**Product**
A small two-wheeled telepresence robot with a dome head. Its upper body folds for driving and rises at rest. It carries a smartphone, through whose rear camera a remote member looks ahead.

**Who needs it**
Robotics clubs and school workshops that build and repair their own machines with a saw, a pillar drill and a small lathe.

**Getting about**
- At least 0.8 m/s on the level; turns on the spot
- Climbs 1 in 12 ramps; crosses floor cables and sills up to 10 mm
- Must not fall over backward in a hard start or stop
- No larger than 600 x 450 mm on the floor
- Mass 15 kg, so that one adult can lift it
- 12 V supply; a two-hour session on one charge

**Two postures**
- Folded: no higher than 700 mm, to pass under benches
- Raised: camera at least 550 mm above the floor, and at least 60 mm higher than when folded
- Changes posture within 5 s
- Camera can be level in both postures, and looks up at least 30 degrees when raised

**People around it**
- A stop button at least 450 mm above the floor cuts all motor power; restarting needs a separate action
- It can't drive while charging
- The folding body presses on a finger with no more than 50 N
- Somebody leaning on the head with 100 N does no damage

**Must fit**
- Smartphone 124 x 59 x 8 mm, up to 0.2 kg, fed with 5 V

**Volume, cost and care**
- 20 robots a year
- Parts and outside work below 1,500 euros a robot
- Battery and fuse reached by removing no more than eight screws
- Used indoors, on hard floors and short carpet

## Design

**1. What ramps and hands ask for**

The target is 15 kg, but my estimate is 17 kg, so I size with 17. A 1 in 12 ramp takes 17 x 9.81 x 0.083 = 14 N, or 3.0 Nm at a wheel radius of 220 mm, shared by two wheels. The other design loads are:
- 100 N on the head
- 110 N on the front support in hard braking (33 N of weight plus 77 N from about 4.3 m/s2)
- 500 N on the rear support in a hard stop in reverse, three times the weight

**2. Standing up without balancing**

A robot that balances on two wheels falls when the stop button cuts its motors, so it needs a third support. A castor is cheap, but it swings round at each reversal and pushes the nose sideways. I choose an undriven ball wheel with two axes, 201 mm ahead of the wheel axle. At 74 mm diameter and 33 N it needs a 31 N push over a 10 mm sill; a 40 mm ball would need 57 N.

**3. Weight that holds the ball down**

Drive torque lifts the nose. With the centre of mass an estimated 31 mm ahead of the axle (neck raised), the ball lifts at 17 x 9.81 x 0.031 = 5.2 Nm, above the ramp's 3.0 Nm. The 2.2 kg lead battery across the front gives about 22 of those 31 mm. A 0.6 kg lithium pack there would save 1.6 kg, but the ball would lift at 2.5 Nm, below the 2.8 Nm that the ramp then asks. Lead is also cheaper.

The motors can exceed 5.2 Nm. The chassis then leans back about 6 degrees onto a free roller 185 mm behind the axle, and drives on. Two acetal skids carry the roller, which normally runs 22 mm above the floor.

**4. Bicycle wheels and a short chain**

Bought 18 inch wheels (40-355) cross sills better than small ones and need no tooling. From rest, though, a 10 mm sill asks 142 N x 65.6 mm = 9.3 Nm of the pair, above their rated 7, and the ball lifts. Their M10 x 1 axles are held from the inside only: 71 N x 50.5 mm = 3.6 Nm, or about 54 MPa at the thread root. A sideways skid at 0.7 friction adds 11 Nm, about 220 MPa in all, so the supplier must name the axle's steel.

A motor on the wheel axis would have to carry the wheel. A 1/2 x 1/8 inch chain puts it 168 mm away, forward and low. The worm gearmotor gives 60 rpm and 2.5 Nm. Through 11 and 16 teeth that is 41 rpm, 0.95 m/s and 3.5 Nm a wheel after losses, against 1.5 Nm on the ramp. The worm holds the robot at rest. Slots in the motor plates tension the chain.

**5. A ball with two axes**

The main shaft turns in two 625 bearings under an acetal fork plate. Inside the ball it carries a cross axle, on which two acetal halves spin freely, each on two 688 bearings. A brass roller at each pole lets the ball move sideways when a pole is on the floor.

The halves leave a 7 mm gap, so the shaft is 6 mm there and 9.8 mm inside. At 110 N the thin part sees 55 x 28 / 21.2 = 73 MPa, or about 100 with the notch effect of its fillet; 42CrMo4 bears over 300 in rotating bending.

**6. A drum without moulds**

A moulded shell would put a tool's price on 20 robots a year. Instead, two hoops of rolled aluminium rim section stand on a bolted frame of 20 mm square bar. Flat 1.5 mm polycarbonate sheets bend over them under 2 mm aluminium bands. The covers' 6 mm holes round M4 screws let the plastic move with heat. The same rim section makes the neck.

**7. A neck that lifts but can't push**

The neck pivots low at the rear and swings 26 degrees. Folded, a 100 N hand on the head beam acts 282 mm ahead of the pivot: 28 Nm. The upper body's own weight adds about 3 Nm (estimate). The wheels' gearmotor would need a further 13:1 for this. A 500 N screw actuator on an 88 mm effective arm gives 44 Nm and locks itself; at rest it holds 750 N.

Driven both ways, it could press a finger with 500 x 88 / 282 = 156 N. So it pulls through a fork with a slot as long as its 40 mm stroke: the neck folds by its weight alone and can be lifted off a hand.

**8. Level head, forward camera**

A bus servo tilts the head from -37 to +3 degrees. The dome and disc, about 0.24 kg and 59 mm ahead of its axis, ask 0.14 Nm; the phone behind it takes back 0.08 Nm. The servo gives 1 Nm. The phone lies behind a clear flat wall and looks forward through the dome.

**9. Stop, charge and cables**

Both buttons sit on the back of the neck. The stop drops a relay that feeds every motor; the relay holds itself, so it stays off until start is pressed. A link in the charger's plug also holds it off.

The head's 6.5 mm harness runs up the right arc and the stop's lead up the left, with slack loops at the pivot. Wheel motors have 1.5 mm2 wires behind a 20 A fuse.

**Making 20 a year**
- Sawn and jig-drilled aluminium: rails, bars, apron, uprights, angles, posts, axle blocks, neck foot, head beam and ears, cross strips
- Laser-cut 5052 aluminium, folded or rolled where needed: deck, tray, struts, motor plates, head plate, rear panel, bearing caps, bands
- Laser-cut plastic: acetal skids and fork plate; acrylic disc, back wall, lugs and brows; foam pads
- Rolled soft, then aged and drilled: hoops and neck arcs
- Turned: ball parts, bronze bushes, axles, neck shaft, tie rod, pins, C45 motor sprockets (teeth milled); the ball's shafts are ground
- Milled 6061: ball blocks, lever, actuator lug, neck fork
- Nylon powder printing: stop box, face panel, phone cradle
- Bent or formed: polycarbonate sheets, battery strap, acrylic dome
- Made board: controller
- Bought: wheels, chains, gearmotors, actuator, servo, bearings, battery, motor bridge, relay, switches, tail roller

**Assembly and service**
1. Bolt the frame; add the hoops, with their tapped sleeves pressed in.
2. Fit the motors on their plates, the fork posts and the deck with its electrics.
3. Build the ball in its fork, and the tray with actuator and tail; fit both.
4. Strap in the battery and fit the covers.
5. Add the neck, then the head.
6. Screw in the wheels, close the chains and tension them.

Six screws free the front cover and its bands; battery, fuse and plugs lie behind it.

**Check against the brief**
- Speed: met, 0.95 m/s.
- Ramp: met by calculation, 3.0 Nm before the ball lifts at 5.2.
- Turning on the spot, short carpet, 10 mm sills from rest and rolling, backward lean: to be tested.
- Footprint: met, about 500 x 387 mm.
- Mass: missed, about 17 kg; the battery and tail are the price of stability. Question to the buyer: may it be lifted without its battery, at 17 - 2.2 = 14.8 kg, once the cover's six screws and the strap's two are out? That is only 0.2 kg under the limit, on an estimate without the guard, clutch and rear rest asked for below, so it must be weighed.
- 12 V: met. Two hours: to be tested; the 84 Wh are a 20-hour rating, of which lead gives about 70 % in two hours, or 29 W on average.
- Folded height: met, 634 mm at the worst head tilt.
- Camera: heights met, 621 mm raised and 540 folded, a rise of 81. The lamp and the face panel hide part of its view to one side, and the white disc hides all more than 5 degrees below its axis; how much that disturbs is to be tested. Lamp and panel may have to move, and the disc be made clear.
- Posture change: met, 40 / 14 = 2.9 s.
- Tilt: met; level in both postures, 38 degrees up when raised.
- Stop button: height met, about 500 mm when folded. Power cut, restart and charging lock: to be tested.
- Finger force: missed closer than 60 mm to the neck's pivot, since 3 Nm / 0.06 m = 50 N. Farther out it is to be tested; at the neck's tip it is about 10 N. A guard must keep fingers out of the gap between neck and drum up to 80 mm from the pivot, enough for 4 Nm, since the 3 is an estimate. There the gap narrows from about 44 mm to 7 as the neck folds, so a fixed plate can't close it. A guard that follows the neck, and still lets it fold by its weight alone, has to be worked out. The model that follows has neither this guard nor the clutch and rear rest asked for below, and can't be released until it has all three.
- 100 N on the head: missed from the dome's crown to its front edge and on the phone's cradle, for want of a clutch and a rear rest; elsewhere to be tested. Even on the crown, 51 mm ahead of the tilt axis, the hand turns the head with 100 x 0.051 = 5 Nm against the servo's 1. At the head beam it asks 31 of the actuator's 44 Nm, but at the dome's front edge about 43. In the neck's foot, 43 Nm on four M4 screws, 5.5 mm from the arcs' inner edge, is 2.0 kN each, against a proof load of about 5 kN in class 8.8. 43 of 44 Nm would be too close, so the actuator is one that holds 750 N at rest (1.5 x 43 / 0.088 = 733), though it need lift only 500. At the dome's edge the hand also turns the head with 100 x 0.153 = 15 Nm against the servo's 1, so a slip clutch must let the head sink onto its beam. On the cradle, 45 mm behind the axis, it is 4.5 Nm the other way, where the head needs a rest as well. How the clutch fits between the servo's horns and the ears, and how it stays set between the 0.14 Nm that the head asks and the servo's 1 Nm, has to be worked out.
- Phone: size met; the cradle suits only this size. Weight: met, 0.08 Nm against the servo's 1. 5 V supply: planned for 3 A from the controller; the voltage left at the phone is to be measured.
- Service: met, six screws.
- Workshop: sawn, drilled and turned parts suit the clubs' tools; laser-cut, rolled, milled, ground, formed and printed ones and the controller's board are outside work, also as spares.
- Cost: not costed; parts and outside work must be priced against the 1,500 euros before release. Bicycle wheels, lead battery, stock profiles and mould-free covers serve it.

design.py (build123d, millimetres) builds the pieces and their assembly, and ends with product, the parts list, where each made piece names the folder of its shop programs. Its other words: bodies: what moves as one, the first standing still; joins: how the copies of a body hold; joints: a tree, each at 0 in the pose drawn; stops: copies that meet at the end of a range; loops: pins that close a linkage; couples: gears, screws, belts and cables; rolls: how it runs on the floor; cables: drawn only; order: each copy with the way it comes from, and how far; show: about six seconds of the product at work; along: threaded on before the wire is fixed; prop: only held or worked on; in_place: wound, tied or threaded where it sits; yearly: how many are made in a year; spec: the ratings, loads, sizes and flows of such a product; drives: what moves each axis; tools: tool points with their payload. Part 1 of 4:

FILE: design.py
"""BIBOT-mini: a folding telepresence robot on two bicycle wheels and a ball wheel."""
from functools import cache
from math import asin, atan2, cos, degrees, hypot, radians, sin, tan

from build123d import *


# Chassis sizes are measured from the middle of the wheel axis: x to the left wheel, y to the rear, z up.

# ---- Wheels: ETRTO 40-355, 20 spokes crossed twice
WHEEL_R, HALF_TRACK = 220, 142.5
TYRE_HALF, TYRE_WALL, TREAD_PITCHES, TREAD_W, TREAD_DEPTH, TREAD_EDGE = 20.5, 3.5, 34, 1.4, 1, 76
SIDEWALL_LINES, SIDEWALL_LINE_W, WEAR_LINE_R, WEAR_LINE_W = (92, 104, 128), 0.8, 175, 1
RIM_R, BEAD_R, RIM_INNER_R, RIM_HALF = 183.5, 177.5, 168, 12.5
SPOKES, SPOKE_D, SPOKE_CIRCLE_R, SPOKE_LEAD = 20, 2, 22.5, 72
FLANGE_AT, FLANGE_T, FLANGE_D = 28, 2.5, 54
VALVE_ANGLE = 233
AXLE_D, AXLE_OUT, AXLE_IN = 10, 51, 69  # M10x1 x 120; it is screwed into its block by the outer hexagon
HUB_BEARINGS = (27, -43)
COG_SEAT_D, COG_SEAT_L, LOCK_RING_D, LOCK_RING_T, COG_PITCH = 34.8, 5.5, 32.8, 3.5, 25.4 / 24  # a track hub: 1.37 inch x 24 tpi right-hand, 1.29 inch x 24 tpi left-hand

# ---- Chain: 1/2 x 1/8 inch, ISO 9633
CHAIN_P, ROLLER_D, CHAIN_X, COG_T, TOOTH_TAPER = 12.7, 7.75, 105, 3, 0.5
WHEEL_TEETH, MOTOR_TEETH = 16, 11
CHAIN_CENTRES, CHAIN_SLOPE = 168, 38  # 40 links
MOTOR_Y, MOTOR_Z = -CHAIN_CENTRES * cos(radians(CHAIN_SLOPE)), -CHAIN_CENTRES * sin(radians(CHAIN_SLOPE))
MOTOR_SHAFT_D, MOTOR_SHOULDER_D, PINION_HUB_D, PINION_HUB_L = 10, 12, 24, 11
KEY_W, KEY_L, KEY_FLOOR, KEYWAY_W, KEYWAY_TOP = 3, 12, 3.2, 3.04, 6.4  # DIN 6885, D10 in the hub
MOTOR_PILOT_D, MOTOR_BOLTS = 18, [(u, v) for u in (-14, 46) for v in (-21, 21)]
MOTOR_INSET = 27  # from the mounting face to the axis of its can
MOTOR_SLOT = 6  # the motor's plate slides this far to tension the chain; its screws are reached between the spokes
MOTOR_EAR_AT, MOTOR_EAR_T = (-173, -98), 6
SPARE_SLOT_AT, SPARE_HOLE_AT = (-172, -86), (-186, -74)

# ---- Frame
RAIL = 20
FRAME_TOP, FRAME_X, HALF_WIDTH = -20, 92, 117
FRAME_MID, FRAME_BOTTOM = FRAME_TOP - RAIL / 2, FRAME_TOP - RAIL
BAR_X = FRAME_X - RAIL / 2
FRONT_Y, REAR_Y = -226, 193
FRONT_RAIL_Y, REAR_RAIL_Y = FRONT_Y + RAIL / 2, REAR_Y - RAIL / 2
PLATE_T = 4
APRON_HALF, APRON_DEPTH, APRON_H, APRON_T = 90, 75, 25, 3
APRON_BOLT_Y, DECK_BOLT_Y, MOTOR_PLATE_BOLT_Y = (-192, -168), (-118, -70), (-154, -130, -106)
UPRIGHT_Y, UPRIGHT_W, STRUT_W, STRUT_FOOT_Y = -37, 40, 30, 56
TIE_Z, TIE_D = 172, 12
BLOCK_Y, BLOCK_H, BLOCK_T, BLOCK_BOLT_Y = (-55, 48), 50, 12, (-22, 22)
UPRIGHT_BOLTS, STRUT_BOLT = [(-28, 18), (-46, 18)], (35, 22)
TRAY_Z, TRAY_T, TRAY_BEND, TRAY_H, TRAY_Y = -144, 4, 6, 28, (-68, 80)
TRAY_BOLT_Z, TRAY_SPARE_Y = TRAY_Z + 20, 57
TRAY_BOLTS = [(UPRIGHT_Y + u, TRAY_BOLT_Z) for u in (-10, 10)]
CLINCH_D = {4: 5.4, 5: 6.4}  # the shanks of clinch nuts
TONGUE_HALF, TONGUE_Y = 36, -138  # the tray's floor under the neck's actuator
# Two skids reach from the tray and the rear rail to a roller, which meets the floor 185 behind the axle at 6 degrees of lean; their wings shield the neck's lever
SKID_X, SKID_T, SKID_BOLT_Y, SKID_R = 25, 10, (50, 70), 6
TAIL_Y, TAIL_Z, TAIL_D, TAIL_W, TAIL_AXLE_D, TAIL_EYE_R = 170, -208, 50, 38, 10, 13
SKID_OUTLINE = [(80, TRAY_Z), (40, TRAY_Z), (40, -160), (182, -228), (189, -88), (212, -60), (212, -22), (REAR_Y + 1, -22), (REAR_Y + 1, FRAME_BOTTOM), (175, FRAME_BOTTOM), (168, -186)]
BATTERY, BATTERY_Y = (151, 65, 94), -164.5  # across the front of the deck, where its weight keeps the ball down
STRAP_W, STRAP_T, STRAP_FOOT, PAD_T = 25, 3, 20, 6
STRAP_BOLT_Y = [BATTERY_Y + s * (BATTERY[1] / 2 + 15) for s in (-1, 1)]
DECK_T, DECK_LIP_H, DECK_LIP_L = 2, 20, 50  # a lip stops each end of the battery
DECK_STEPS = [(30, -221, -199), (73.5, -199, -130), (91, -130, -58), (75, -58, 45)]  # half width, from, to
PANEL_X, PANEL_Z, PANEL_BOLT_X, PANEL_T, SOCKET_AT = (60, 95), (-80, -21), (66, 89), 3, (77.5, -62)
SWITCH_X, SWITCH_Z, SWITCH_EARS, SWITCH_LEAD_D = -60, -23, 9.5, 3
SWITCH_PLUG, SWITCH_PLUG_AT = (6, 12, 10), (11, 25)  # on the left post

# ---- Rim section of the hoops and the neck, with two screw ports
SECTION_W, SECTION_H, SECTION_FLOOR, SECTION_WALL = 25, 17, 2.5, 1.7
PORT_V, PORT_U, PORT_D, PORT_BOSS_R = 8.2, 5.5, 3.3, 3.8
SLEEVE_D = 7.1  # tapped M4 sleeves, as long as the section is high, are pressed into its floor

# ---- Drum: a front and a rear quarter circle between upright ends
DRUM_TOP, FRONT_R, REAR_R = 226, 219, 195
BAND_T, COVER_T, COVER_HALF, STRIP_W, STRIP_T = 2, 1.5, 115, 16, 2
COVER_HOLE, NECK_SHEET_HOLE = 6, 5  # wide, so that the plastic can move with heat
HOOP_X, HOOP_DEPTH = HALF_WIDTH - SECTION_W / 2, BAND_T + COVER_T
# Stations on the drum, as lengths along the outside of the band from its front end
FRONT_LEG, REAR_LEG = DRUM_TOP - FRONT_R - FRAME_TOP, DRUM_TOP - REAR_R - FRAME_TOP
CROWN = REAR_Y - REAR_R - FRONT_Y - FRONT_R
DRUM_RUNS = [(FRONT_LEG, None), (FRONT_R * radians(90), FRONT_R), (CROWN, None), (REAR_R * radians(90), REAR_R), (REAR_LEG, None)]
DRUM_L = sum(length for length, _ in DRUM_RUNS)
TOP_STRIP_AT, REAR_STRIP_AT = 320, DRUM_L - 44
BAND_SCREW_AT = [15, 163, 358, 530]
BAND_SPANS = {"front": (0.5, TOP_STRIP_AT + STRIP_W / 2), "rear": (TOP_STRIP_AT + STRIP_W / 2 + 0.5, DRUM_L - 0.5)}
COVER_SPANS = {"front": (2, TOP_STRIP_AT - 3), "rear": (TOP_STRIP_AT + 3, REAR_STRIP_AT + STRIP_W / 2)}
HOOP_HOLE_AT = [15, 52, 89, 126, 163, 200, 237, 274, TOP_STRIP_AT, 358, 415, 453, 492, 530, 568, 606, 644, REAR_STRIP_AT, DRUM_L - 14]

# ---- Fork and ball wheel, measured from the foot of the posts' front faces
FORK_AT, FORK_TILT, FORK_T = (-195, -118), 5.5, 5
POST_X, POST_W, POST_D, POST_BOLT = 50, 20, 40, 10
FORK_OUTLINE = [(39, -61), (60, -61), (83, -38), (83, 3), (67, 3), (67, 26), (60, 26), (60, 42), (30, 55)]
FORK_THROAT_Y, FORK_WINDOW = -35, (22, 18, 33)
BALL_R, BALL_Y, BALL_Z, BALL_GAP, BALL_TILT = 37, -39, -21, 7, 8
BALL_SHAFT_D, SHAFT_JOURNAL_D, SHAFT_SEAT_D, SHAFT_BODY_D, SHAFT_COLLAR_D = 6, 5, 10, 9.8, 11.5  # it is thick inside the ball
SHAFT_BODY_END, SHAFT_COLLAR_L, SHAFT_FILLET, SHAFT_CENTRE = 28.5, 3, 1.5, 1.8
CROSS_D, CROSS_END, CROSS_HUB_D, CROSS_HUB_L, CROSS_SHOULDER_D = 8, 36, 18, 14, 10.5
BALL_BEARINGS, CLIP_T, STACK_PLAY = (9, 21), 0.7, 0.2
SHAFT_PRESS, HALF_SEAT_D = 0.02, 15.94  # press fits of the main shaft and of the 688 bearings
KEEPER_Z, KEEPER_MOUTH = 17.5, 17  # a set screw in the groove of a ring between its bearings keeps each half on
KEEPER_D, KEEPER_BORE, KEEPER_L, KEEPER_GROOVE_D, KEEPER_GROOVE_W = 15.9, 11, 6.8, 14.2, 3.4
POLE_D, POLE_ROLLER_D, POLE_ROLLER_W, POLE_PIN_D = 8.6, 7, 3, 2  # the pole's hole is wider for its roller
SEAM_R, SEAM_DEPTH, SEAM_SPAN, SEAM_RING = 1, 0.5, (14, 53), 58
CARRIER_D, CARRIER_T, CARRIER_HUB_D, CARRIER_HUB_L = 72.5, 4, 26, 15
PILLOW_X, PILLOW_T, PILLOW_HALF, PILLOW_BOLT, PILLOW_FOOT, CAP_BOLT, CAP_T = 53.5, 14, 10.5, 15, (21, 6), 7.5, 2
POST_H = (FRAME_BOTTOM - APRON_T - FORK_AT[1] - POST_D / 2 * sin(radians(FORK_TILT))) / cos(radians(FORK_TILT))

# ---- Neck
NECK_X, NECK_R, NECK_CENTRE, NECK_SWEEP, NECK_TIP = 58, 190, (35, 108), 93.5, 24
PIVOT_Y, PIVOT_Z, PIVOT_D = 224, 0, 10
FOOT_HALF, FOOT_D, FOOT_H = 70.5, 40, 20
BUSH_D, BUSH_PRESS, BUSH_L, BUSH_FLANGE_D, BUSH_FLANGE_T = 13, 0.04, 14, 18, 1
ANGLE_Y, ANGLE_H, ANGLE_T, ANGLE_BOLT_Y = (135, 236), 30, 3, (145, REAR_RAIL_Y)
NECK_LEG = NECK_CENTRE[1] - PIVOT_Z - FOOT_H / 2
NECK_RUNS = [(NECK_LEG, None), (NECK_R * radians(NECK_SWEEP), NECK_R), (NECK_TIP, None)]
NECK_HOLE_AT = [NECK_LEG + NECK_R * radians(a) for a in range(-20, 81, 10)]
NECK_SCREW_AT = [NECK_HOLE_AT[k] for k in (1, 3, 6)]
NECK_SHEET_SPAN, NECK_SHEET_HALF = (52, NECK_LEG + NECK_R * radians(72)), 69
NECK_RANGE = (-15, 11)
HARNESS_D, STOP_LEAD_D, HARNESS_X, CLIP_REACH = 6.5, 3, NECK_X - 7.2, 10  # the head's harness in the right arc, the stop's lead in the left, and their clips
LEVER_L, LEVER_T, LEVER_BOLT, EYE_R, PIN_D = 89, 10, 13, 10, 6
LUG_Y, LUG_Z, LUG_HALF, LUG_BOLT_Y = -120, -116, 14, 8
STROKE, STROKE_LEFT, ROD_END, PULL_ROD_L, PULL_ROD_IN = 40, 17.2, 148, 150, 12  # the stroke is the neck's whole range
# The lever's pin lies at the end of a slot as long as the stroke: the actuator only lifts, and the neck folds by its own weight
NECK_FORK_H, NECK_FORK_NOSE, NECK_FORK_GAP, NECK_FORK_BASE, NECK_FORK_SLOT = 16, 9, 55, 16, 6.2
BUFFER_D, BUFFER_H = 12, 4  # on the rear rail, where the lever of the raised neck stops
STOP_BOX_X, STOP_BOX_L, STOP_BOX_H, STOP_BOX_WALL, STOP_BOX_FOOT = (-34, 66), 40, 30, 2.5, 5  # on the back of the neck
STOP_X, START_X, STOP_DEPTH, STOP_LEAD_Y, STOP_LEAD_HOLE = 22, -16, 20, 12, 9
ACTUATOR_L = hypot(PIVOT_Y - LUG_Y, PIVOT_Z - LEVER_L - LUG_Z)
ACTUATOR_SLOPE = degrees(atan2(PIVOT_Z - LEVER_L - LUG_Z, PIVOT_Y - LUG_Y))

# ---- Head, measured from the centre of the neck's arc, square to its tip
HEAD_PLATE_T, HEAD_PLATE_Y, HEAD_BOLT_Y, HEAD_HOLE = 3, (-NECK_TIP, 32, 50), -6, (-29, -2)
HEAD_PLATE_TOP = NECK_R + HEAD_PLATE_T
BEAM_Y, BEAM_HALF, BEAM_BOLT_X, BEAM_LEAD_X = 22, 66, 30, 42
SERVO_L, SERVO_H, SERVO_W, HORN_T, HORN_BOLT = 45, 24.7, 32, 4, 7
TILT_Y, TILT_Z, TILT_RANGE = 68, HEAD_PLATE_TOP + SERVO_H / 2, (-37, 3)
SERVO_BOLTS = [(x, y) for x in (-10, 10) for y in (-27, -11)]
EAR_L, EAR_H, EAR_W, EAR_T, EAR_BOLT = 24, 25, 20, 2, (12, 6)
EAR_X = SERVO_W / 2 + HORN_T
DOME_Y, DOME_R, DOME_T, DISC_Z, DISC_T = 17, 102, 2, 220.5, 3
DISC_TOP = DISC_Z + DISC_T
DOME_CUT, WALL_T = 80, 3  # the dome is cut off flat this far behind its centre
DOME_PLAY, DISC_PLAY = 0.1, 0.3  # for the cement, and round the disc
DOME_LUG_ANGLE, DOME_LUG_R, DOME_LUG_W, DOME_LUG_T = 25, 86, 12, 6  # cemented into the dome and screwed to the disc
REST_BOLT_X = 54  # two screws in the disc rest on the beam when the head is lowered
WALL_Y = DOME_Y + DOME_CUT
HEAD_BAR, HEAD_BAR_HALF, HEAD_BAR_BOLT_X, WALL_BOLT_X = 10, 55, 46, 34
PHONE, PHONE_R, PHONE_Z, CRADLE_WALL, CRADLE_BACK = (124, 59, 8), 9, 239, 2, 3
LIP_REACH, LIP_W, LIP_SPAN, LIP_TAB = 2, 16, 64, 8  # each lip has a thumb tab, and sits on a strip of wall that a slit leaves free to spring
END_NOTCHES, KEY_NOTCH = (40, 24), (39, 53)  # for fingers, plug, speaker and keys
PHONE_PAD, PHONE_PAD_T, PHONE_PAD_SUNK, PHONE_LIFT = 40, 2, 1, 0.3  # foam holds the phone up against the lips
CAMERA_X, FLASH_X, CRADLE_BOLTS = -50, -39.5, [(x, 242) for x in (-29, 29)]
FACE_Y, FACE_HALF, FACE_Z, FACE_T, FACE_LEG_X = -38, 42, (246, 264), 3, 36
BROW_AT, BROW, BROW_RISE = (7, 259.5), (30, 6, 4), 10
SENSOR_AT, LAMP_AT = (31, 251), (-19, -52)
TERMINALS = [(-10, -66), (6, -66), (8, -50), (22, -58)]
HARNESS_HOLES = [(-14, -2), (52, -50), (62, 66)]

# ---- Electrics on the deck
BOARD, BOARD_AT, BOARD_T, SPACER_H = (124, 80), (0, 2), 1.6, 6
BOARD_HOLES = [(x, y) for x in (-57, 57) for y in (-35, 35)]
BRIDGE, BRIDGE_AT = (84, 62), (-26, -74)
BRIDGE_HOLES = [(x, y) for x in (-38, 38) for y in (-27, 27)]
RELAY_AT, FUSE_AT = (34, -92), (62, -96)
PLUGS = {"supply": (42, 32), "head power": (27, 32), "actuator": (12, 32), "relay": (-2, 32), "stop": (-13, 32), "head": (-32, 32),
         "right encoder": (-44, -33), "switch": (-31, -33), "bridge": (-17, -33), "charge": (27, -33), "left encoder": (42, -33)}

X, Y, Z = Vector(1, 0, 0), Vector(0, 1, 0), Vector(0, 0, 1)
SIDES = (-1, 1)
TAP_DRILL = {2: 1.6, 2.5: 2.05, 3: 2.5, 4: 3.3, 5: 4.2, 6: 5, 10: 9}
THREAD_PITCH = {2: 0.4, 2.5: 0.45, 3: 0.5, 4: 0.7, 5: 0.8, 6: 1, 10: 1}
CLEAR = {2: 2.4, 2.5: 2.9, 3: 3.4, 4: 4.5, 5: 5.5, 6: 6.6}
BASE = (Align.CENTER, Align.CENTER, Align.MIN)
TOP = (Align.CENTER, Align.CENTER, Align.MAX)


def polar(r, angle):
    return r * cos(radians(angle)), r * sin(radians(angle))


def seat(at, out):
    """A place at a point, with its z axis pointing out of the work."""
    return Location(Plane(origin=at, z_dir=out))


def hole(at, along, d, through):
    """A plain hole through so much metal."""
    return {"at": Vector(at), "along": Vector(along), "d": d, "through": through}


def blind(at, along, d, deep):
    """A plain hole that ends in the drill's point."""
    return {"at": Vector(at), "along": Vector(along), "d": d, "deep": deep - 1, "drilled": deep}


def reamed(at, along, d, through):
    return {**hole(at, along, d, through), "ream": True}


def tapped(at, along, m, deep=None, through=None):
    """A metric thread: blind and so deep, or through so much metal."""
    return {"at": Vector(at), "along": Vector(along), "d": TAP_DRILL[m], "tap": m, **({"through": through} if through else {"deep": deep, "drilled": deep + 3 * THREAD_PITCH[m]})}


def drill(holes):
    """Cuts a table of holes into the part that is being built."""
    tools = []
    for h in holes:
        start = Plane(origin=h["at"] - h["along"], z_dir=h["along"])
        tools.append(Solid.make_cylinder(h.get("tap", h["d"]) / 2, h["through"] + 2 if "through" in h else h["deep"] + 1, start))
        if "drilled" in h:
            r = h["d"] / 2
            tools += [Solid.make_cylinder(r, h["drilled"] + 1, start), Solid.make_cone(r, 0, r / tan(radians(59)), start.offset(h["drilled"] + 1))]
    add(tools, mode=Mode.SUBTRACT)


def station(runs, start, heading, turn, s, depth=0):
    """The point (y, z) and outward normal at length s along a line of straights and arcs, so far under its outside."""
    y, z = start
    for length, radius in runs:
        step = min(s, length)
        if radius:
            after = heading + turn * step / radius
            y, z, heading = y + turn * radius * (sin(after) - sin(heading)), z - turn * radius * (cos(after) - cos(heading)), after
        else:
            y, z = y + step * cos(heading), z + step * sin(heading)
        s -= step
    out = Vector(0, turn * sin(heading), -turn * cos(heading))
    return Vector(0, y, z) - out * depth, out


def on_drum(s, depth=0):
    return station(DRUM_RUNS, (FRONT_Y, FRAME_TOP), radians(90), -1, s, depth)


def on_neck(s, depth=0):
    return station(NECK_RUNS, (NECK_CENTRE[0] + NECK_R, NECK_CENTRE[1] - NECK_LEG), radians(90), 1, s, depth)


def spans(runs, first, last):
    """The runs between two stations, as (from, to, radius)."""
    found, s = [], 0
    for length, radius in runs:
        if min(last, s + length) - max(first, s) > 1e-6:
            found.append((max(first, s), min(last, s + length), radius))
        s += length
    return found


def path(on, runs, first, last, depth):
    return [Edge.make_three_point_arc(*(on(s, depth)[0] for s in (a, (a + b) / 2, b))) if radius else Edge.make_line(on(a, depth)[0], on(b, depth)[0])
            for a, b, radius in spans(runs, first, last)]


def curved_sheet(on, runs, span, depth, thickness, half_width, holes):
    """A rolled sheet that follows the drum or the neck; holes are (station, x, diameter)."""
    ends = [Edge.make_line(on(s, depth)[0], on(s, depth + thickness)[0]) for s in span]
    with BuildPart() as part:
        extrude(Face(Wire(path(on, runs, *span, depth) + path(on, runs, *span, depth + thickness) + ends)), amount=half_width, both=True)
        drill([hole(on(s, depth)[0] + X * x, -on(s)[1], d, thickness) for s, x, d in holes])
    return part.part


# ======== Frame ========

def square_bar(length, holes):
    with BuildPart() as part:
        Box(length, RAIL, RAIL)
        drill(holes)
    return part.part


PORT_INSET = HOOP_DEPTH + SECTION_H - PORT_U - RAIL / 2
PORT_XS = [s * HOOP_X + v for s in SIDES for v in (-PORT_V, PORT_V)]
RAIL_HOLES = [hole((s * BAR_X, 0, RAIL / 2), -Z, CLEAR[5], RAIL) for s in SIDES]
FRONT_RAIL_HOLES = (RAIL_HOLES + [hole((x, PORT_INSET, RAIL / 2), -Z, CLEAR[4], RAIL) for x in PORT_XS] + [hole((SWITCH_X, RAIL / 2, SWITCH_Z - FRAME_MID), -Y, SWITCH_LEAD_D, RAIL)]
                    + [tapped((0, STRAP_BOLT_Y[0] - FRONT_RAIL_Y, RAIL / 2), -Z, 4, 13)])
CLIP_X = HARNESS_X - CLIP_REACH
REAR_RAIL_HOLES = (RAIL_HOLES + [hole((x, -PORT_INSET, RAIL / 2), -Z, CLEAR[4], RAIL) for x in PORT_XS] + [tapped((x, RAIL / 2, 0), -Y, 4, 9) for x in PANEL_BOLT_X]
                   + [hole((s * SKID_X, 0, RAIL / 2), -Z, CLEAR[4], RAIL) for s in SIDES] + [tapped((s * CLIP_X, 0, -RAIL / 2), Z, 4, 9) for s in SIDES])
SIDE_BAR_L, SIDE_BAR_Y = REAR_Y - FRONT_Y - 2 * RAIL, (REAR_Y + FRONT_Y) / 2
SIDE_BAR_HOLES = ([hole((0, y - SIDE_BAR_Y, RAIL / 2), -Z, CLEAR[5], RAIL) for y in (*BLOCK_BOLT_Y, ANGLE_BOLT_Y[0])] + [hole((RAIL / 2, UPRIGHT_Y - SIDE_BAR_Y, 0), -X, CLEAR[5], RAIL)]
                  + [tapped((0, y - SIDE_BAR_Y, -RAIL / 2), Z, 5, through=RAIL) for y in APRON_BOLT_Y] + [tapped((0, y - SIDE_BAR_Y, RAIL / 2), -Z, 4, 10) for y in DECK_BOLT_Y]
                  + [tapped((RAIL / 2, y - SIDE_BAR_Y, 0), -X, 5, through=RAIL) for y in MOTOR_PLATE_BOLT_Y])


def make_front_rail():
    return square_bar(2 * HALF_WIDTH, FRONT_RAIL_HOLES)


def make_rear_rail():
    return square_bar(2 * HALF_WIDTH, REAR_RAIL_HOLES)


def make_side_bar():
    with BuildPart() as part:
        Box(RAIL, SIDE_BAR_L, RAIL)
        drill(SIDE_BAR_HOLES)
    return part.part


def angle(plane, w, h, wall, length, holes):
    """A length of angle, with its corner on the plane's origin."""
    with BuildPart() as part:
        with BuildSketch(plane):
            Polygon((0, 0), (w, 0), (w, wall), (wall, wall), (wall, h), (0, h), align=None)
        extrude(amount=length / 2, both=True)
        drill(holes)
    return part.part


APRON_Y, APRON_Z = FRONT_Y - APRON_T, FRAME_BOTTOM - APRON_T
POST_TOP_Y = FORK_AT[0] + POST_D / 2 * cos(radians(FORK_TILT)) - POST_H * sin(radians(FORK_TILT))
POST_TOP_BOLTS = [(s * POST_X, POST_TOP_Y + v) for s in SIDES for v in (-POST_BOLT, POST_BOLT)]
RAIL_BOLTS, APRON_BOLTS = [(s * BAR_X, FRONT_RAIL_Y) for s in SIDES], [(s * BAR_X, y) for s in SIDES for y in APRON_BOLT_Y]
APRON_WIRE_HOLES, GROMMET_D = [(-16, -201), (34, -201)], 6
APRON_HOLES = ([hole((x, y - APRON_Y, APRON_T), -Z, CLEAR[5], APRON_T) for x, y in RAIL_BOLTS + APRON_BOLTS + POST_TOP_BOLTS]
               + [hole((x, y - APRON_Y, APRON_T), -Z, GROMMET_D, APRON_T) for x, y in APRON_WIRE_HOLES]
               + [hole((SWITCH_X, 0, SWITCH_Z - APRON_Z), Y, SWITCH_LEAD_D, APRON_T)]
               + [tapped((SWITCH_X + s * SWITCH_EARS, 0, SWITCH_Z - APRON_Z), Y, 2, through=APRON_T) for s in SIDES])


def make_apron():
    return angle(Plane.YZ, APRON_DEPTH, APRON_H, APRON_T, 2 * APRON_HALF, APRON_HOLES)


ANGLE_L, ANGLE_MID = ANGLE_Y[1] - ANGLE_Y[0], sum(ANGLE_Y) / 2


def pivot_angle_holes(side):
    return ([hole((RAIL / 2, side * (y - ANGLE_MID), ANGLE_T), -Z, CLEAR[5], ANGLE_T) for y in ANGLE_BOLT_Y]
            + [hole((0, side * (PIVOT_Y - ANGLE_MID), PIVOT_Z - FRAME_TOP), X, 6.2, ANGLE_T)])


def make_left_pivot_angle():
    return angle(Plane.ZX, ANGLE_H, RAIL, ANGLE_T, ANGLE_L, pivot_angle_holes(1))


def make_right_pivot_angle():
    return angle(Plane.ZX, ANGLE_H, RAIL, ANGLE_T, ANGLE_L, pivot_angle_holes(-1))


AXLE_BLOCK_HOLES = ([tapped((BLOCK_T / 2, 0, 0), -X, AXLE_D, through=BLOCK_T)]
                    + [tapped((BLOCK_T / 2, y, z), -X, 5, through=BLOCK_T) for y, z in (*UPRIGHT_BOLTS, STRUT_BOLT)]
                    + [tapped((0, y, FRAME_TOP), Z, 5, 13) for y in BLOCK_BOLT_Y])


def make_axle_block():
    with BuildPart() as part:
        with BuildSketch(Plane.YZ):
            with Locations((sum(BLOCK_Y) / 2, FRAME_TOP + BLOCK_H / 2)):
                Rectangle(BLOCK_Y[1] - BLOCK_Y[0], BLOCK_H)
        extrude(amount=BLOCK_T / 2, both=True)
        drill(AXLE_BLOCK_HOLES)
    return part.part


# The side plates are drawn flat: their x is the chassis' y, their y its z.
UPRIGHT_Z = (TRAY_Z, TIE_Z + 14)
UPRIGHT_HOLES = [hole((y - UPRIGHT_Y, z, PLATE_T), -Z, CLEAR[5], PLATE_T) for y, z in (*TRAY_BOLTS, (UPRIGHT_Y, FRAME_MID), *UPRIGHT_BOLTS, (UPRIGHT_Y, TIE_Z))]


def make_upright():
    with BuildPart() as part:
        with BuildSketch():
            with Locations((0, sum(UPRIGHT_Z) / 2)):
                Rectangle(UPRIGHT_W, UPRIGHT_Z[1] - UPRIGHT_Z[0])
        extrude(amount=PLATE_T)
        drill(UPRIGHT_HOLES)
    return part.part


def make_strut():
    lean = atan2(STRUT_FOOT_Y - UPRIGHT_Y, TIE_Z - FRAME_TOP)
    across, top = STRUT_W / 2 / cos(lean), FRAME_TOP + BLOCK_H
    nose = [(UPRIGHT_Y + s * STRUT_W / 2 * cos(lean), TIE_Z + s * STRUT_W / 2 * sin(lean)) for s in SIDES]
    with BuildPart() as part:
        with BuildSketch():
            with BuildLine():
                Polyline(nose[0], (STRUT_FOOT_Y - across - BLOCK_H * tan(lean), top), (BLOCK_Y[0], top), (BLOCK_Y[0], FRAME_TOP), (STRUT_FOOT_Y + across, FRAME_TOP), nose[1])
                ThreePointArc(nose[1], (UPRIGHT_Y, TIE_Z + STRUT_W / 2), nose[0])
            make_face()
            with Locations(*UPRIGHT_BOLTS, STRUT_BOLT, (UPRIGHT_Y, TIE_Z)):
                Circle(CLEAR[5] / 2, mode=Mode.SUBTRACT)
            Circle(AXLE_D / 2 + 0.25, mode=Mode.SUBTRACT)
        extrude(amount=PLATE_T)
    return part.part


def make_motor_plate():
    rear, notch = MOTOR_Y + 60, FRONT_Y + RAIL + MOTOR_SLOT / 2 + 1
    with BuildPart() as part:
        with BuildSketch() as outline:
            Polygon((notch, FRAME_TOP), (notch, FRAME_BOTTOM - 5), (FRONT_Y + 4, FRAME_BOTTOM - 5), (-150, -148), (rear, -136), (rear, -70), (-98, FRAME_TOP), align=None)
            fillet(outline.vertices(), 2)
            with Locations(*[(y, FRAME_MID) for y in MOTOR_PLATE_BOLT_Y], SPARE_SLOT_AT):
                SlotCenterToCenter(MOTOR_SLOT, CLEAR[5], mode=Mode.SUBTRACT)
            with Locations(*[(MOTOR_Y + u, MOTOR_Z + v) for u, v in MOTOR_BOLTS], MOTOR_EAR_AT):
                Circle(CLEAR[5] / 2, mode=Mode.SUBTRACT)
            with Locations(SPARE_HOLE_AT):
                Circle(CLEAR[4] / 2, mode=Mode.SUBTRACT)
            with Locations((MOTOR_Y, MOTOR_Z)):
                Circle(MOTOR_PILOT_D / 2 + 0.15, mode=Mode.SUBTRACT)
        extrude(amount=PLATE_T)
    return part.part


TIE_L = 2 * (FRAME_X - PLATE_T)
TIE_HOLES = [tapped((0, 0, s * TIE_L / 2), -s * Z, 5, 12) for s in SIDES]


def tapped_rod(d, length, holes):
    with BuildPart() as part:
        Cylinder(d / 2, length)
        chamfer(part.edges().filter_by(GeomType.CIRCLE), 0.5)
        drill(holes)
    return part.part


def make_tie_rod():
    return tapped_rod(TIE_D, TIE_L, TIE_HOLES)


SKID_BOLTS = [(s * SKID_X, y) for s in SIDES for y in SKID_BOLT_Y]
TRAY_FLOOR_HOLES = [(0, LUG_Y + v, CLEAR[5]) for v in (-LUG_BOLT_Y, LUG_BOLT_Y)] + [(x, y, CLEAR[4]) for x, y in SKID_BOLTS]
TRAY_SIDE_HOLES = [(y, z, CLINCH_D[5]) for y, z in TRAY_BOLTS] + [(TRAY_SPARE_Y, TRAY_BOLT_Z, CLEAR[5])]


def make_tray():
    with BuildPart() as part:
        with BuildSketch(Plane.XZ.offset(-TRAY_Y[0])) as channel:
            Rectangle(2 * FRAME_X, TRAY_H, align=(Align.CENTER, Align.MIN))
            fillet(channel.vertices().group_by(Axis.Y)[0], TRAY_BEND + TRAY_T)
            with Locations((0, TRAY_T)):
                RectangleRounded(2 * (FRAME_X - TRAY_T), 2 * TRAY_H, TRAY_BEND, align=(Align.CENTER, Align.MIN), mode=Mode.SUBTRACT)
        extrude(amount=TRAY_Y[0] - TRAY_Y[1])
        with Locations((0, TONGUE_Y, 0)):
            Box(2 * TONGUE_HALF, TRAY_Y[0] - TONGUE_Y, TRAY_T, align=(Align.CENTER, Align.MIN, Align.MIN))
        drill([hole((x, y, TRAY_T), -Z, d, TRAY_T) for x, y, d in TRAY_FLOOR_HOLES])
        drill([hole((s * FRAME_X, y, z - TRAY_Z), -s * X, d, TRAY_T) for s in SIDES for y, z, d in TRAY_SIDE_HOLES])
    return part.part


SKID_HOLES = ([tapped((y, TRAY_Z, 0), -Y, 4, 14) for y in SKID_BOLT_Y] + [tapped((REAR_RAIL_Y, FRAME_BOTTOM, 0), -Y, 4, 17)]
              + [hole((TAIL_Y, TAIL_Z, -SKID_T / 2), Z, CLEAR[5], SKID_T)])


def make_skid():
    with BuildPart() as part:
        with BuildSketch() as outline:
            Polygon(*SKID_OUTLINE, align=None)
            fillet(outline.vertices().sort_by(Axis.Y)[0], TAIL_EYE_R)
            fillet([v for v in outline.vertices() if (round(v.X), round(v.Y)) in (SKID_OUTLINE[k] for k in (2, 4, 5, 6, 10))], SKID_R)
        extrude(amount=SKID_T / 2, both=True)
        drill(SKID_HOLES)
    return part.part


TAIL_AXLE_L = 2 * SKID_X - SKID_T
TAIL_AXLE_HOLES = [tapped((0, 0, s * TAIL_AXLE_L / 2), -s * Z, 5, 11) for s in SIDES]


def make_tail_axle():
    return tapped_rod(TAIL_AXLE_D, TAIL_AXLE_L, TAIL_AXLE_HOLES)


def make_tail_roller():
    with BuildPart() as part:
        Cylinder(TAIL_D / 2, TAIL_W)
        fillet(part.edges().filter_by(GeomType.CIRCLE), 6)
        Hole(TAIL_AXLE_D / 2 + 0.1)
    return part.part


STRAP_H, STRAP_HALF = BATTERY[2] + 0.7 * PAD_T + STRAP_T, BATTERY[1] / 2 + 1 + STRAP_T
STRAP_HOLES = [hole((0, y - BATTERY_Y, STRAP_T), -Z, CLEAR[4], STRAP_T) for y in STRAP_BOLT_Y]


def make_battery_strap():
    with BuildPart() as part:
        with BuildSketch(Plane.YZ) as hat:
            outer = [(STRAP_HALF + STRAP_FOOT, STRAP_T), (STRAP_HALF, STRAP_T), (STRAP_HALF, STRAP_H)]
            inner = [(STRAP_HALF - STRAP_T, STRAP_H - STRAP_T), (STRAP_HALF - STRAP_T, 0), (STRAP_HALF + STRAP_FOOT, 0)]
            Polygon(*outer, *[(-y, z) for y, z in outer[::-1] + inner[::-1]], *inner, align=None)
            for corners, radius in (((outer[1], inner[0]), STRAP_T), ((outer[2], inner[1]), 2 * STRAP_T)):
                fillet([v for v in hat.vertices() if any(hypot(abs(v.X) - y, v.Y - z) < 0.01 for y, z in corners)], radius)
        extrude(amount=STRAP_W / 2, both=True)
        drill(STRAP_HOLES)
    return part.part


def make_battery_pad():
    with BuildPart() as part:
        with BuildSketch():
            RectangleRounded(STRAP_W, BATTERY[1] - 12, 2)
        extrude(amount=PAD_T)
    return part.part


BOARD_POSTS = [(BOARD_AT[0] + x, BOARD_AT[1] + y) for x, y in BOARD_HOLES] + [(BRIDGE_AT[0] + x, BRIDGE_AT[1] + y) for x, y in BRIDGE_HOLES]
RELAY_BOLT, FUSE_BOLTS = (RELAY_AT[0], RELAY_AT[1] + 22), [(FUSE_AT[0], FUSE_AT[1] + v) for v in (-14, 14)]


DECK_BOLTS = [(s * BAR_X, y) for s in SIDES for y in DECK_BOLT_Y]
DECK_HOLES = ([(x, y, CLEAR[4]) for x, y in (*DECK_BOLTS, (0, STRAP_BOLT_Y[0]))] + [(0, STRAP_BOLT_Y[1], CLINCH_D[4])]
              + [(x, y, CLEAR[3]) for x, y in (*BOARD_POSTS, RELAY_BOLT, *FUSE_BOLTS)])


def deck_outline():
    half = [(x, y) for x, *ends in DECK_STEPS for y in ends]
    with BuildSketch() as outline:
        Polygon(*half, *[(-x, y) for x, y in half[::-1]], align=None)
        fillet(outline.vertices(), 3)
    return outline.sketch


def make_deck():
    floor, inner = deck_outline(), BATTERY[0] / 2 + DECK_T
    with BuildPart() as part:
        with BuildSketch(Plane.XZ.offset(-BATTERY_Y)) as channel:
            Rectangle(2 * (inner + DECK_T), DECK_LIP_H, align=(Align.CENTER, Align.MIN))
            fillet(channel.vertices().group_by(Axis.Y)[0], 2 * DECK_T)
            with Locations((0, DECK_T)):
                RectangleRounded(2 * inner, 2 * DECK_LIP_H, DECK_T, align=(Align.CENTER, Align.MIN), mode=Mode.SUBTRACT)
        extrude(amount=DECK_LIP_L / 2, both=True)
        extrude(floor, amount=DECK_T)
        drill([hole((x, y, DECK_T), -Z, d, DECK_T) for x, y, d in DECK_HOLES])
    return part.part


def make_rear_panel():
    with BuildPart() as part:
        with BuildSketch():
            with Locations((sum(PANEL_X) / 2, sum(PANEL_Z) / 2)):
                RectangleRounded(PANEL_X[1] - PANEL_X[0], PANEL_Z[1] - PANEL_Z[0], 3)
            with Locations(*[(x, FRAME_MID) for x in PANEL_BOLT_X]):
                Circle(CLEAR[4] / 2, mode=Mode.SUBTRACT)
            with Locations(SOCKET_AT):
                Circle(16.2 / 2, mode=Mode.SUBTRACT)  # GX16 socket
        extrude(amount=PANEL_T)
    return part.part


# ======== Drum ========

@cache
def rim_section():
    """Across the rim along x, outward along y from its inner face."""
    half = SECTION_W / 2
    with BuildSketch() as sketch:
        Rectangle(SECTION_W, SECTION_H, align=(Align.CENTER, Align.MIN))
        fillet(sketch.vertices().group_by(Axis.Y)[0], 4)
        with BuildSketch(mode=Mode.SUBTRACT) as trough:
            with Locations((0, SECTION_FLOOR)):
                Rectangle(SECTION_W - 2 * SECTION_WALL, SECTION_H, align=(Align.CENTER, Align.MIN))
            with Locations(*[(s * (half + PORT_V - PORT_BOSS_R) / 2, PORT_U - 1) for s in SIDES]):
                RectangleRounded(half - PORT_V + PORT_BOSS_R, 2 * PORT_BOSS_R + 2, 2.5, mode=Mode.SUBTRACT)
        with Locations(*[(s * PORT_V, PORT_U) for s in SIDES]):
            Circle(PORT_D / 2, mode=Mode.SUBTRACT)
    return sketch.sketch.face()


def rim_arc(on, runs, depth, holes):
    start, out = on(0, depth + SECTION_H)
    with BuildPart() as part:
        sweep(Plane(origin=start, x_dir=X, z_dir=X.cross(out)) * rim_section(), path=Wire(path(on, runs, 0, sum(length for length, _ in runs), depth + SECTION_H)))
        drill(holes)
    return part.part


def floor_holes(on, stations, sleeved, depth):
    return [hole(on(s, depth + SECTION_H)[0], on(s)[1], SLEEVE_D if s in sleeved else CLEAR[4], SECTION_FLOOR) for s in stations]


def port_threads(on, s, depth):
    return [tapped(on(s, depth + SECTION_H - PORT_U)[0] + X * v, Z, 4, 13) for v in (-PORT_V, PORT_V)]


DRUM_SCREW_AT = (*BAND_SCREW_AT, TOP_STRIP_AT, REAR_STRIP_AT)
HOOP_HOLES = floor_holes(on_drum, HOOP_HOLE_AT, DRUM_SCREW_AT, HOOP_DEPTH) + port_threads(on_drum, 0, HOOP_DEPTH) + port_threads(on_drum, DRUM_L, HOOP_DEPTH)


def band_holes(name):
    return [(s, 0, CLEAR[4]) for s in DRUM_SCREW_AT if BAND_SPANS[name][0] < s < BAND_SPANS[name][1]]


def cover_holes(name):
    return [(s, side * HOOP_X, COVER_HOLE) for s in DRUM_SCREW_AT for side in SIDES if COVER_SPANS[name][0] < s < COVER_SPANS[name][1]]


def make_hoop():
    return rim_arc(on_drum, DRUM_RUNS, HOOP_DEPTH, HOOP_HOLES)


def make_edge_band():
    return curved_sheet(on_drum, DRUM_RUNS, BAND_SPANS["front"], 0, BAND_T, SECTION_W / 2, band_holes("front"))


def make_rear_band():
    return curved_sheet(on_drum, DRUM_RUNS, BAND_SPANS["rear"], 0, BAND_T, SECTION_W / 2, band_holes("rear"))


def make_front_cover():
    return curved_sheet(on_drum, DRUM_RUNS, COVER_SPANS["front"], BAND_T, COVER_T, COVER_HALF, cover_holes("front"))


def make_rear_cover():
    return curved_sheet(on_drum, DRUM_RUNS, COVER_SPANS["rear"], BAND_T, COVER_T, COVER_HALF, cover_holes("rear"))


STRIP_HOLES = [hole((s * HOOP_X, 0, STRIP_T), -Z, CLEAR[4], STRIP_T) for s in SIDES]


def make_cross_strip():
    with BuildPart() as part:
        Box(2 * HALF_WIDTH, STRIP_W, STRIP_T, align=BASE)
        drill(STRIP_HOLES)
    return part.part


def ring(outer, inner, length):
    with BuildPart() as part:
        with BuildSketch():
            Circle(outer / 2)
            Circle(inner / 2, mode=Mode.SUBTRACT)
        extrude(amount=length)
    return part.part


def make_sleeve():
    return ring(SLEEVE_D, 4, SECTION_H)


# ======== Fork and ball wheel ========

POST_UP = Vector(0, sin(radians(FORK_TILT)), cos(radians(FORK_TILT)))
POST_HOLES = ([tapped((0, v, 0), Z, 5, 13) for v in (-POST_BOLT, POST_BOLT)]
              + [tapped(Z * POST_H + POST_UP.cross(X) * v, -POST_UP, 5, 15) for v in (-POST_BOLT, POST_BOLT)])


def make_fork_post():
    drop = POST_D / 2 * tan(radians(FORK_TILT))
    with BuildPart() as part:
        with BuildSketch(Plane.YZ):
            Polygon((-POST_D / 2, 0), (POST_D / 2, 0), (POST_D / 2, POST_H - drop), (-POST_D / 2, POST_H + drop), align=None)
        extrude(amount=POST_W / 2, both=True)
        drill(POST_HOLES)
    return part.part


POST_FOOT_BOLTS = [(s * POST_X, POST_D / 2 + v) for s in SIDES for v in (-POST_BOLT, POST_BOLT)]
PILLOW_BOLTS = [(s * PILLOW_X, BALL_Y + v) for s in SIDES for v in (-PILLOW_BOLT, PILLOW_BOLT)]


def make_fork_plate():
    throat = FORK_OUTLINE[0][0]
    with BuildPart() as part:
        with BuildSketch():
            with BuildLine():
                Polyline((throat, FORK_THROAT_Y), *FORK_OUTLINE, *[(-x, y) for x, y in FORK_OUTLINE[::-1]], (-throat, FORK_THROAT_Y))
                ThreePointArc((-throat, FORK_THROAT_Y), (0, FORK_THROAT_Y + throat), (throat, FORK_THROAT_Y))
            make_face()
            with Locations((0, FORK_WINDOW[2])):
                RectangleRounded(*FORK_WINDOW[:2], 4, mode=Mode.SUBTRACT)
            with Locations(*POST_FOOT_BOLTS):
                Circle(CLEAR[5] / 2, mode=Mode.SUBTRACT)
            with Locations(*PILLOW_BOLTS):
                Circle(CLEAR[4] / 2, mode=Mode.SUBTRACT)
        extrude(amount=FORK_T, dir=-Z)
    return part.part


PILLOW_TOP = -BALL_Z - FORK_T
CAP_BOLTS = [(x * CAP_BOLT, y * CAP_BOLT) for x in SIDES for y in SIDES]
CAP_THREADS = [tapped((x, y, 0), -Z, 2.5, 7) for x, y in CAP_BOLTS]
PILLOW_THREADS = [tapped((s * PILLOW_BOLT, PILLOW_TOP, -PILLOW_T / 2), -Y, 4, through=PILLOW_FOOT[1]) for s in SIDES]
PILLOW_BORE = 12


def make_ball_block():
    under = PILLOW_TOP - PILLOW_FOOT[1]
    half = [(PILLOW_HALF, -PILLOW_HALF), (PILLOW_HALF, under), (PILLOW_FOOT[0], under), (PILLOW_FOOT[0], PILLOW_TOP)]
    with BuildPart() as part:
        with BuildSketch() as outline:
            Polygon(*half, *[(-x, y) for x, y in half[::-1]], align=None)
            fillet([v for v in outline.vertices() if abs(v.X) < PILLOW_HALF + 0.1], 3.2)
            Circle(PILLOW_BORE / 2, mode=Mode.SUBTRACT)
        extrude(amount=PILLOW_T, dir=-Z)
        Cylinder(16 / 2, 5, align=TOP, mode=Mode.SUBTRACT)  # seat of a 625 bearing, H7
        drill(CAP_THREADS + PILLOW_THREADS)
    return part.part


def make_bearing_cap():
    with BuildPart() as part:
        with BuildSketch():
            RectangleRounded(2 * PILLOW_HALF + 1, 2 * PILLOW_HALF + 1, 2.5)
            Circle(10 / 2, mode=Mode.SUBTRACT)
            with Locations(*CAP_BOLTS):
                Circle(CLEAR[2.5] / 2, mode=Mode.SUBTRACT)
        extrude(amount=CAP_T)
    return part.part


def turned(profile):
    """A round piece from its half section, as (radius, z)."""
    with BuildPart() as part:
        with BuildSketch(Plane.XZ):
            Polygon(*profile, align=None)
        revolve(axis=Axis.Z)
    return part.part


SHAFT_END = PILLOW_X + PILLOW_T / 2
SHAFT_SHOULDER, SHAFT_SEAT_END = SHAFT_END - 5, CROSS_HUB_D / 2


def make_ball_shaft():
    """Its collar, on +z, stops on the cross axle; a short cone leads the seat in."""
    r, journal, body, fit = BALL_SHAFT_D / 2, SHAFT_JOURNAL_D / 2, SHAFT_BODY_D / 2, (SHAFT_SEAT_D + SHAFT_PRESS) / 2
    end = [(body, SHAFT_BODY_END), (r, SHAFT_BODY_END), (r, SHAFT_SHOULDER), (journal, SHAFT_SHOULDER), (journal, SHAFT_END - 0.4), (journal - 0.4, SHAFT_END),
           (SHAFT_CENTRE * tan(radians(30)), SHAFT_END), (0, SHAFT_END - SHAFT_CENTRE)]
    collar = [(SHAFT_COLLAR_D / 2, SHAFT_SEAT_END), (SHAFT_COLLAR_D / 2, SHAFT_SEAT_END + SHAFT_COLLAR_L), (body, SHAFT_SEAT_END + SHAFT_COLLAR_L)]
    with BuildPart() as part:
        with BuildSketch(Plane.XZ) as section:
            Polygon(*[(x, -z) for x, z in end[::-1]], (body, -SHAFT_SEAT_END - 1), (fit, -SHAFT_SEAT_END), (fit, SHAFT_SEAT_END), *collar, *end, align=None)
            fillet([v for v in section.vertices() if hypot(v.X - r, abs(v.Y) - SHAFT_BODY_END) < 0.01], SHAFT_FILLET)
        revolve(axis=Axis.Z)
    return part.part


# The inside of a ball half: room for the main shaft and the carrier, the seat of two 688 bearings, room for the clip
HALF_BORE = [(31.5, BALL_GAP / 2), (31.5, 5.6), (14.5, 5.6), (14.5, 8), (8.5, 8), (HALF_SEAT_D / 2, 8.5), (HALF_SEAT_D / 2, BALL_BEARINGS[1] + 5),
             (6.75, BALL_BEARINGS[1] + 5), (6.75, 28.5), (POLE_D / 2, 28.5)]
SEAM_CIRCLE = BALL_R + SEAM_R - SEAM_DEPTH
KEEPER_HOLES = [blind((0, BALL_R - 3, KEEPER_Z), -Y, 3.2, BALL_R - 3 - KEEPER_MOUTH), tapped((0, KEEPER_MOUTH, KEEPER_Z), -Y, 3, through=KEEPER_MOUTH - HALF_SEAT_D / 2)]


def make_ball_half():
    with BuildPart() as part:
        Sphere(BALL_R, rotation=(0, 0, 45))
        split(bisect_by=Plane.XY.offset(BALL_GAP / 2))
        with BuildSketch(Plane.XZ):
            Polygon((0, 0), (HALF_BORE[0][0], 0), *HALF_BORE[1:], (POLE_D / 2, BALL_R + 1), (0, BALL_R + 1), align=None)
        revolve(axis=Axis.Z, mode=Mode.SUBTRACT)
        ends = [Vector(*polar(SEAM_CIRCLE, 90 - a)) for a in SEAM_SPAN]
        with BuildPart(mode=Mode.PRIVATE) as seam:
            with BuildSketch(Plane(origin=ends[0], z_dir=Z.cross(ends[0]))):
                Circle(SEAM_R)
            revolve(axis=Axis((0, 0, 0), (0, 0, -1)), revolution_arc=SEAM_SPAN[1] - SEAM_SPAN[0])
            with Locations(*ends):
                Sphere(SEAM_R + 0.01)
        with PolarLocations(0, 4):
            add(Rot(90, 0, 0) * seam.part, mode=Mode.SUBTRACT)
        ring_r, ring_z = polar(SEAM_CIRCLE, 90 - SEAM_RING)
        with Locations((0, 0, ring_z)):
            Torus(ring_r, SEAM_R, mode=Mode.SUBTRACT)
        drill(KEEPER_HOLES[:1])
        drill(KEEPER_HOLES[1:])
    return part.part


CARRIER_BORE = CROSS_HUB_D + 0.05
CARRIER_PROFILE = [(CARRIER_D / 2, CARRIER_T / 2), (CARRIER_HUB_D / 2, CARRIER_T / 2), (CARRIER_HUB_D / 2, CARRIER_HUB_L / 2), (CARRIER_BORE / 2, CARRIER_HUB_L / 2)]
CARRIER_SLOT = 12
SHAFT_HOLE = [hole(((CARRIER_HUB_D + CARRIER_SLOT) / 2, 0, 0), -X, SHAFT_COLLAR_D + 0.2, CARRIER_HUB_D + CARRIER_SLOT)]


def make_ball_carrier():
    with BuildPart() as part:
        add(turned(CARRIER_PROFILE + [(r, -z) for r, z in CARRIER_PROFILE[::-1]]))
        with BuildSketch():
            with Locations(*[(s * CARRIER_D / 2, 0) for s in SIDES]):
                SlotOverall(CARRIER_D - CARRIER_HUB_D - 1, CARRIER_SLOT)
        extrude(amount=CARRIER_T, both=True, mode=Mode.SUBTRACT)
        drill(SHAFT_HOLE)
    return part.part


CLIP_AT, POLE_AT, POLE_SLOT = BALL_BEARINGS[1] + 5 + STACK_PLAY, BALL_R - POLE_ROLLER_D / 2, POLE_ROLLER_W + 0.2
CLIP_GROOVE_D, CLIP_GROOVE_W = 6, 0.75  # DIN 6799
POLE_FLOOR = POLE_AT - POLE_ROLLER_D / 2 - 0.5

CROSS_HOLES = [reamed((CROSS_HUB_D / 2, 0, 0), -X, SHAFT_SEAT_D, CROSS_HUB_D)] + [reamed((0, CROSS_D / 2, s * POLE_AT), -Y, POLE_PIN_D, CROSS_D) for s in SIDES]

CROSS_HUB = [(CROSS_HUB_D / 2, CROSS_HUB_L / 2 - 0.4), (CROSS_HUB_D / 2 - 0.4, CROSS_HUB_L / 2), (CROSS_SHOULDER_D / 2, CROSS_HUB_L / 2), (CROSS_SHOULDER_D / 2, BALL_BEARINGS[0])]


def make_cross_axle():
    r = CROSS_D / 2
    half = [*CROSS_HUB, (r, BALL_BEARINGS[0]), (r, CLIP_AT), (CLIP_GROOVE_D / 2, CLIP_AT), (CLIP_GROOVE_D / 2, CLIP_AT + CLIP_GROOVE_W), (r, CLIP_AT + CLIP_GROOVE_W), (r, CROSS_END - 0.3),
            (r - 0.3, CROSS_END), (0, CROSS_END)]
    with BuildPart() as part:
        add(turned([(x, -z) for x, z in half[::-1]] + half))
        with Locations(*[(0, 0, s * (POLE_FLOOR + 5)) for s in SIDES]):
            Box(2 * CROSS_D, POLE_SLOT, 10, mode=Mode.SUBTRACT)
        drill(CROSS_HOLES)
    return part.part


SPACER_BORE, BEARING_SPACER_L = CROSS_D + 0.2, BALL_BEARINGS[1] - BALL_BEARINGS[0] - 5
ROLLER_EDGE, ROLLER_PLAY = 0.4, 0.05


def make_bearing_spacer():
    return ring(10.5, SPACER_BORE, BEARING_SPACER_L)


def make_keeper_ring():
    half = [(KEEPER_GROOVE_D / 2, KEEPER_GROOVE_W / 2), (KEEPER_D / 2, KEEPER_GROOVE_W / 2), (KEEPER_D / 2, KEEPER_L / 2), (KEEPER_BORE / 2, KEEPER_L / 2)]
    return turned(half + [(r, -z) for r, z in half[::-1]])


def make_pole_roller():
    r, half, bore = POLE_ROLLER_D / 2, POLE_ROLLER_W / 2, (POLE_PIN_D + ROLLER_PLAY) / 2
    return turned([(bore, -half), (r - ROLLER_EDGE, -half), (r, ROLLER_EDGE - half), (r, half - ROLLER_EDGE), (r - ROLLER_EDGE, half), (bore, half)])


# ======== Chain drive ========

def pitch_radius(teeth):
    return CHAIN_P / 2 / sin(radians(180 / teeth))


def tooth_outline(teeth):
    """A sprocket with a roller seat on +x: each flank is an arc about the next roller."""
    r, seat_r, step = pitch_radius(teeth), ROLLER_D / 2 + 0.1, 360 / teeth
    here, following = Vector(r, 0), Vector(*polar(r, step))
    chord = (following - here).normalized()
    flank = [following - chord.rotate(Axis.Z, a) * (CHAIN_P - seat_r) for a in (0, 14, 28)]
    other = lambda p: Vector(p.X, -p.Y)
    with BuildSketch() as sketch:
        with BuildLine():
            for k in range(teeth):
                turn = lambda points: [p.rotate(Axis.Z, k * step) for p in points]
                ThreePointArc(*turn([other(p) for p in flank]))
                ThreePointArc(*turn([other(flank[0]), Vector(r - seat_r, 0), flank[0]]))
                ThreePointArc(*turn(flank))
                Line(*turn([flank[2], other(flank[2]).rotate(Axis.Z, step)]))
        make_face()
    return sketch.sketch


def tip_radius(teeth):
    return max(hypot(v.X, v.Y) for v in tooth_outline(teeth).vertices())


def toothed_disc(teeth):
    """Both faces of the teeth taper from the pitch circle to the tip, as in ISO 9633."""
    outline, pitch, tip = tooth_outline(teeth), pitch_radius(teeth), tip_radius(teeth)
    with BuildPart() as part:
        extrude(outline, amount=COG_T / 2, both=True)
        with BuildSketch(Plane.XZ):
            for s in SIDES:
                Polygon(*[(pitch, s * COG_T / 2), (2 * tip - pitch, s * (COG_T / 2 - 2 * TOOTH_TAPER)), (2 * tip - pitch, s * COG_T), (pitch, s * COG_T)][::s], align=None)
        revolve(axis=Axis.Z, mode=Mode.SUBTRACT)
    return part.part


def make_wheel_sprocket():
    disc = toothed_disc(WHEEL_TEETH)
    with BuildPart() as part:
        add(disc)
        with Locations((0, 0, COG_T / 2)):
            Cylinder(21, COG_SEAT_L, align=TOP)
        Hole(COG_SEAT_D / 2)
    return part.part


SET_SCREW_Z = COG_T / 2 + PINION_HUB_L / 2
PINION_HOLES = [tapped((PINION_HUB_D / 2, 0, SET_SCREW_Z), -X, 4, through=(PINION_HUB_D - MOTOR_SHAFT_D) / 2)]


def make_motor_sprocket():
    disc = toothed_disc(MOTOR_TEETH)
    with BuildPart() as part:
        add(disc)
        Cylinder(PINION_HUB_D / 2, COG_T / 2 + PINION_HUB_L, align=BASE)
        chamfer(part.edges().sort_by(Axis.Z)[-1], 0.5)
        Hole(MOTOR_SHAFT_D / 2)
        Box(KEYWAY_TOP, KEYWAY_W, 3 * PINION_HUB_L, align=(Align.MIN, Align.CENTER, Align.CENTER), mode=Mode.SUBTRACT)
        drill(PINION_HOLES)
    return part.part


def make_key():
    """Along z, standing on x = 0."""
    with BuildPart() as part:
        with BuildSketch(Plane.YZ):
            SlotOverall(KEY_L, KEY_W, rotation=90)
        extrude(amount=KEY_W)
    return part.part


def make_chain():
    """Round the wheel's sprocket at the origin and the motor's on +x."""
    wheel = [Vector(*polar(pitch_radius(WHEEL_TEETH), 180 + (k - 4.5) * 360 / WHEEL_TEETH)) for k in range(10)]
    motor = [Vector(CHAIN_CENTRES, 0) + Vector(*polar(pitch_radius(MOTOR_TEETH), (k - 2.5) * 360 / MOTOR_TEETH)) for k in range(6)]
    run = lambda a, b: [a + (b - a) * k / 13 for k in range(1, 13)]
    pins = wheel + run(wheel[-1], motor[0]) + motor + run(motor[-1], wheel[0])
    links = [Location((a + b) / 2, degrees(atan2((b - a).Y, (b - a).X))) for a, b in zip(pins, pins[1:] + pins[:1])]
    with BuildPart() as inner_link:
        with BuildSketch():
            Rectangle(CHAIN_P, 6)
            with Locations((-CHAIN_P / 2, 0), (CHAIN_P / 2, 0)):
                Circle(4.3)
        extrude(amount=2.7, both=True)
        Box(2 * CHAIN_P, 10, COG_T + 0.4, mode=Mode.SUBTRACT)
        with Locations((-CHAIN_P / 2, 0), (CHAIN_P / 2, 0)):
            Cylinder(ROLLER_D / 2, COG_T + 0.4)
    with BuildPart() as outer_link:
        with BuildSketch():
            Rectangle(CHAIN_P, 5.2)
            with Locations((-CHAIN_P / 2, 0), (CHAIN_P / 2, 0)):
                Circle(3.9)
        extrude(amount=3.8, both=True)
        Box(2 * CHAIN_P, 10, 5.6, mode=Mode.SUBTRACT)
        with Locations((-CHAIN_P / 2, 0), (CHAIN_P / 2, 0)):
            Cylinder(1.8, 8.6)
    with BuildPart() as part:
        add([at * (inner_link, outer_link)[k % 2].part for k, at in enumerate(links)], clean=False)
    return part.part


# ======== Bicycle wheel, bought whole: z is its axis, outward ========

TYRE_CENTRE = WHEEL_R - TYRE_HALF
VALVE_D = 6
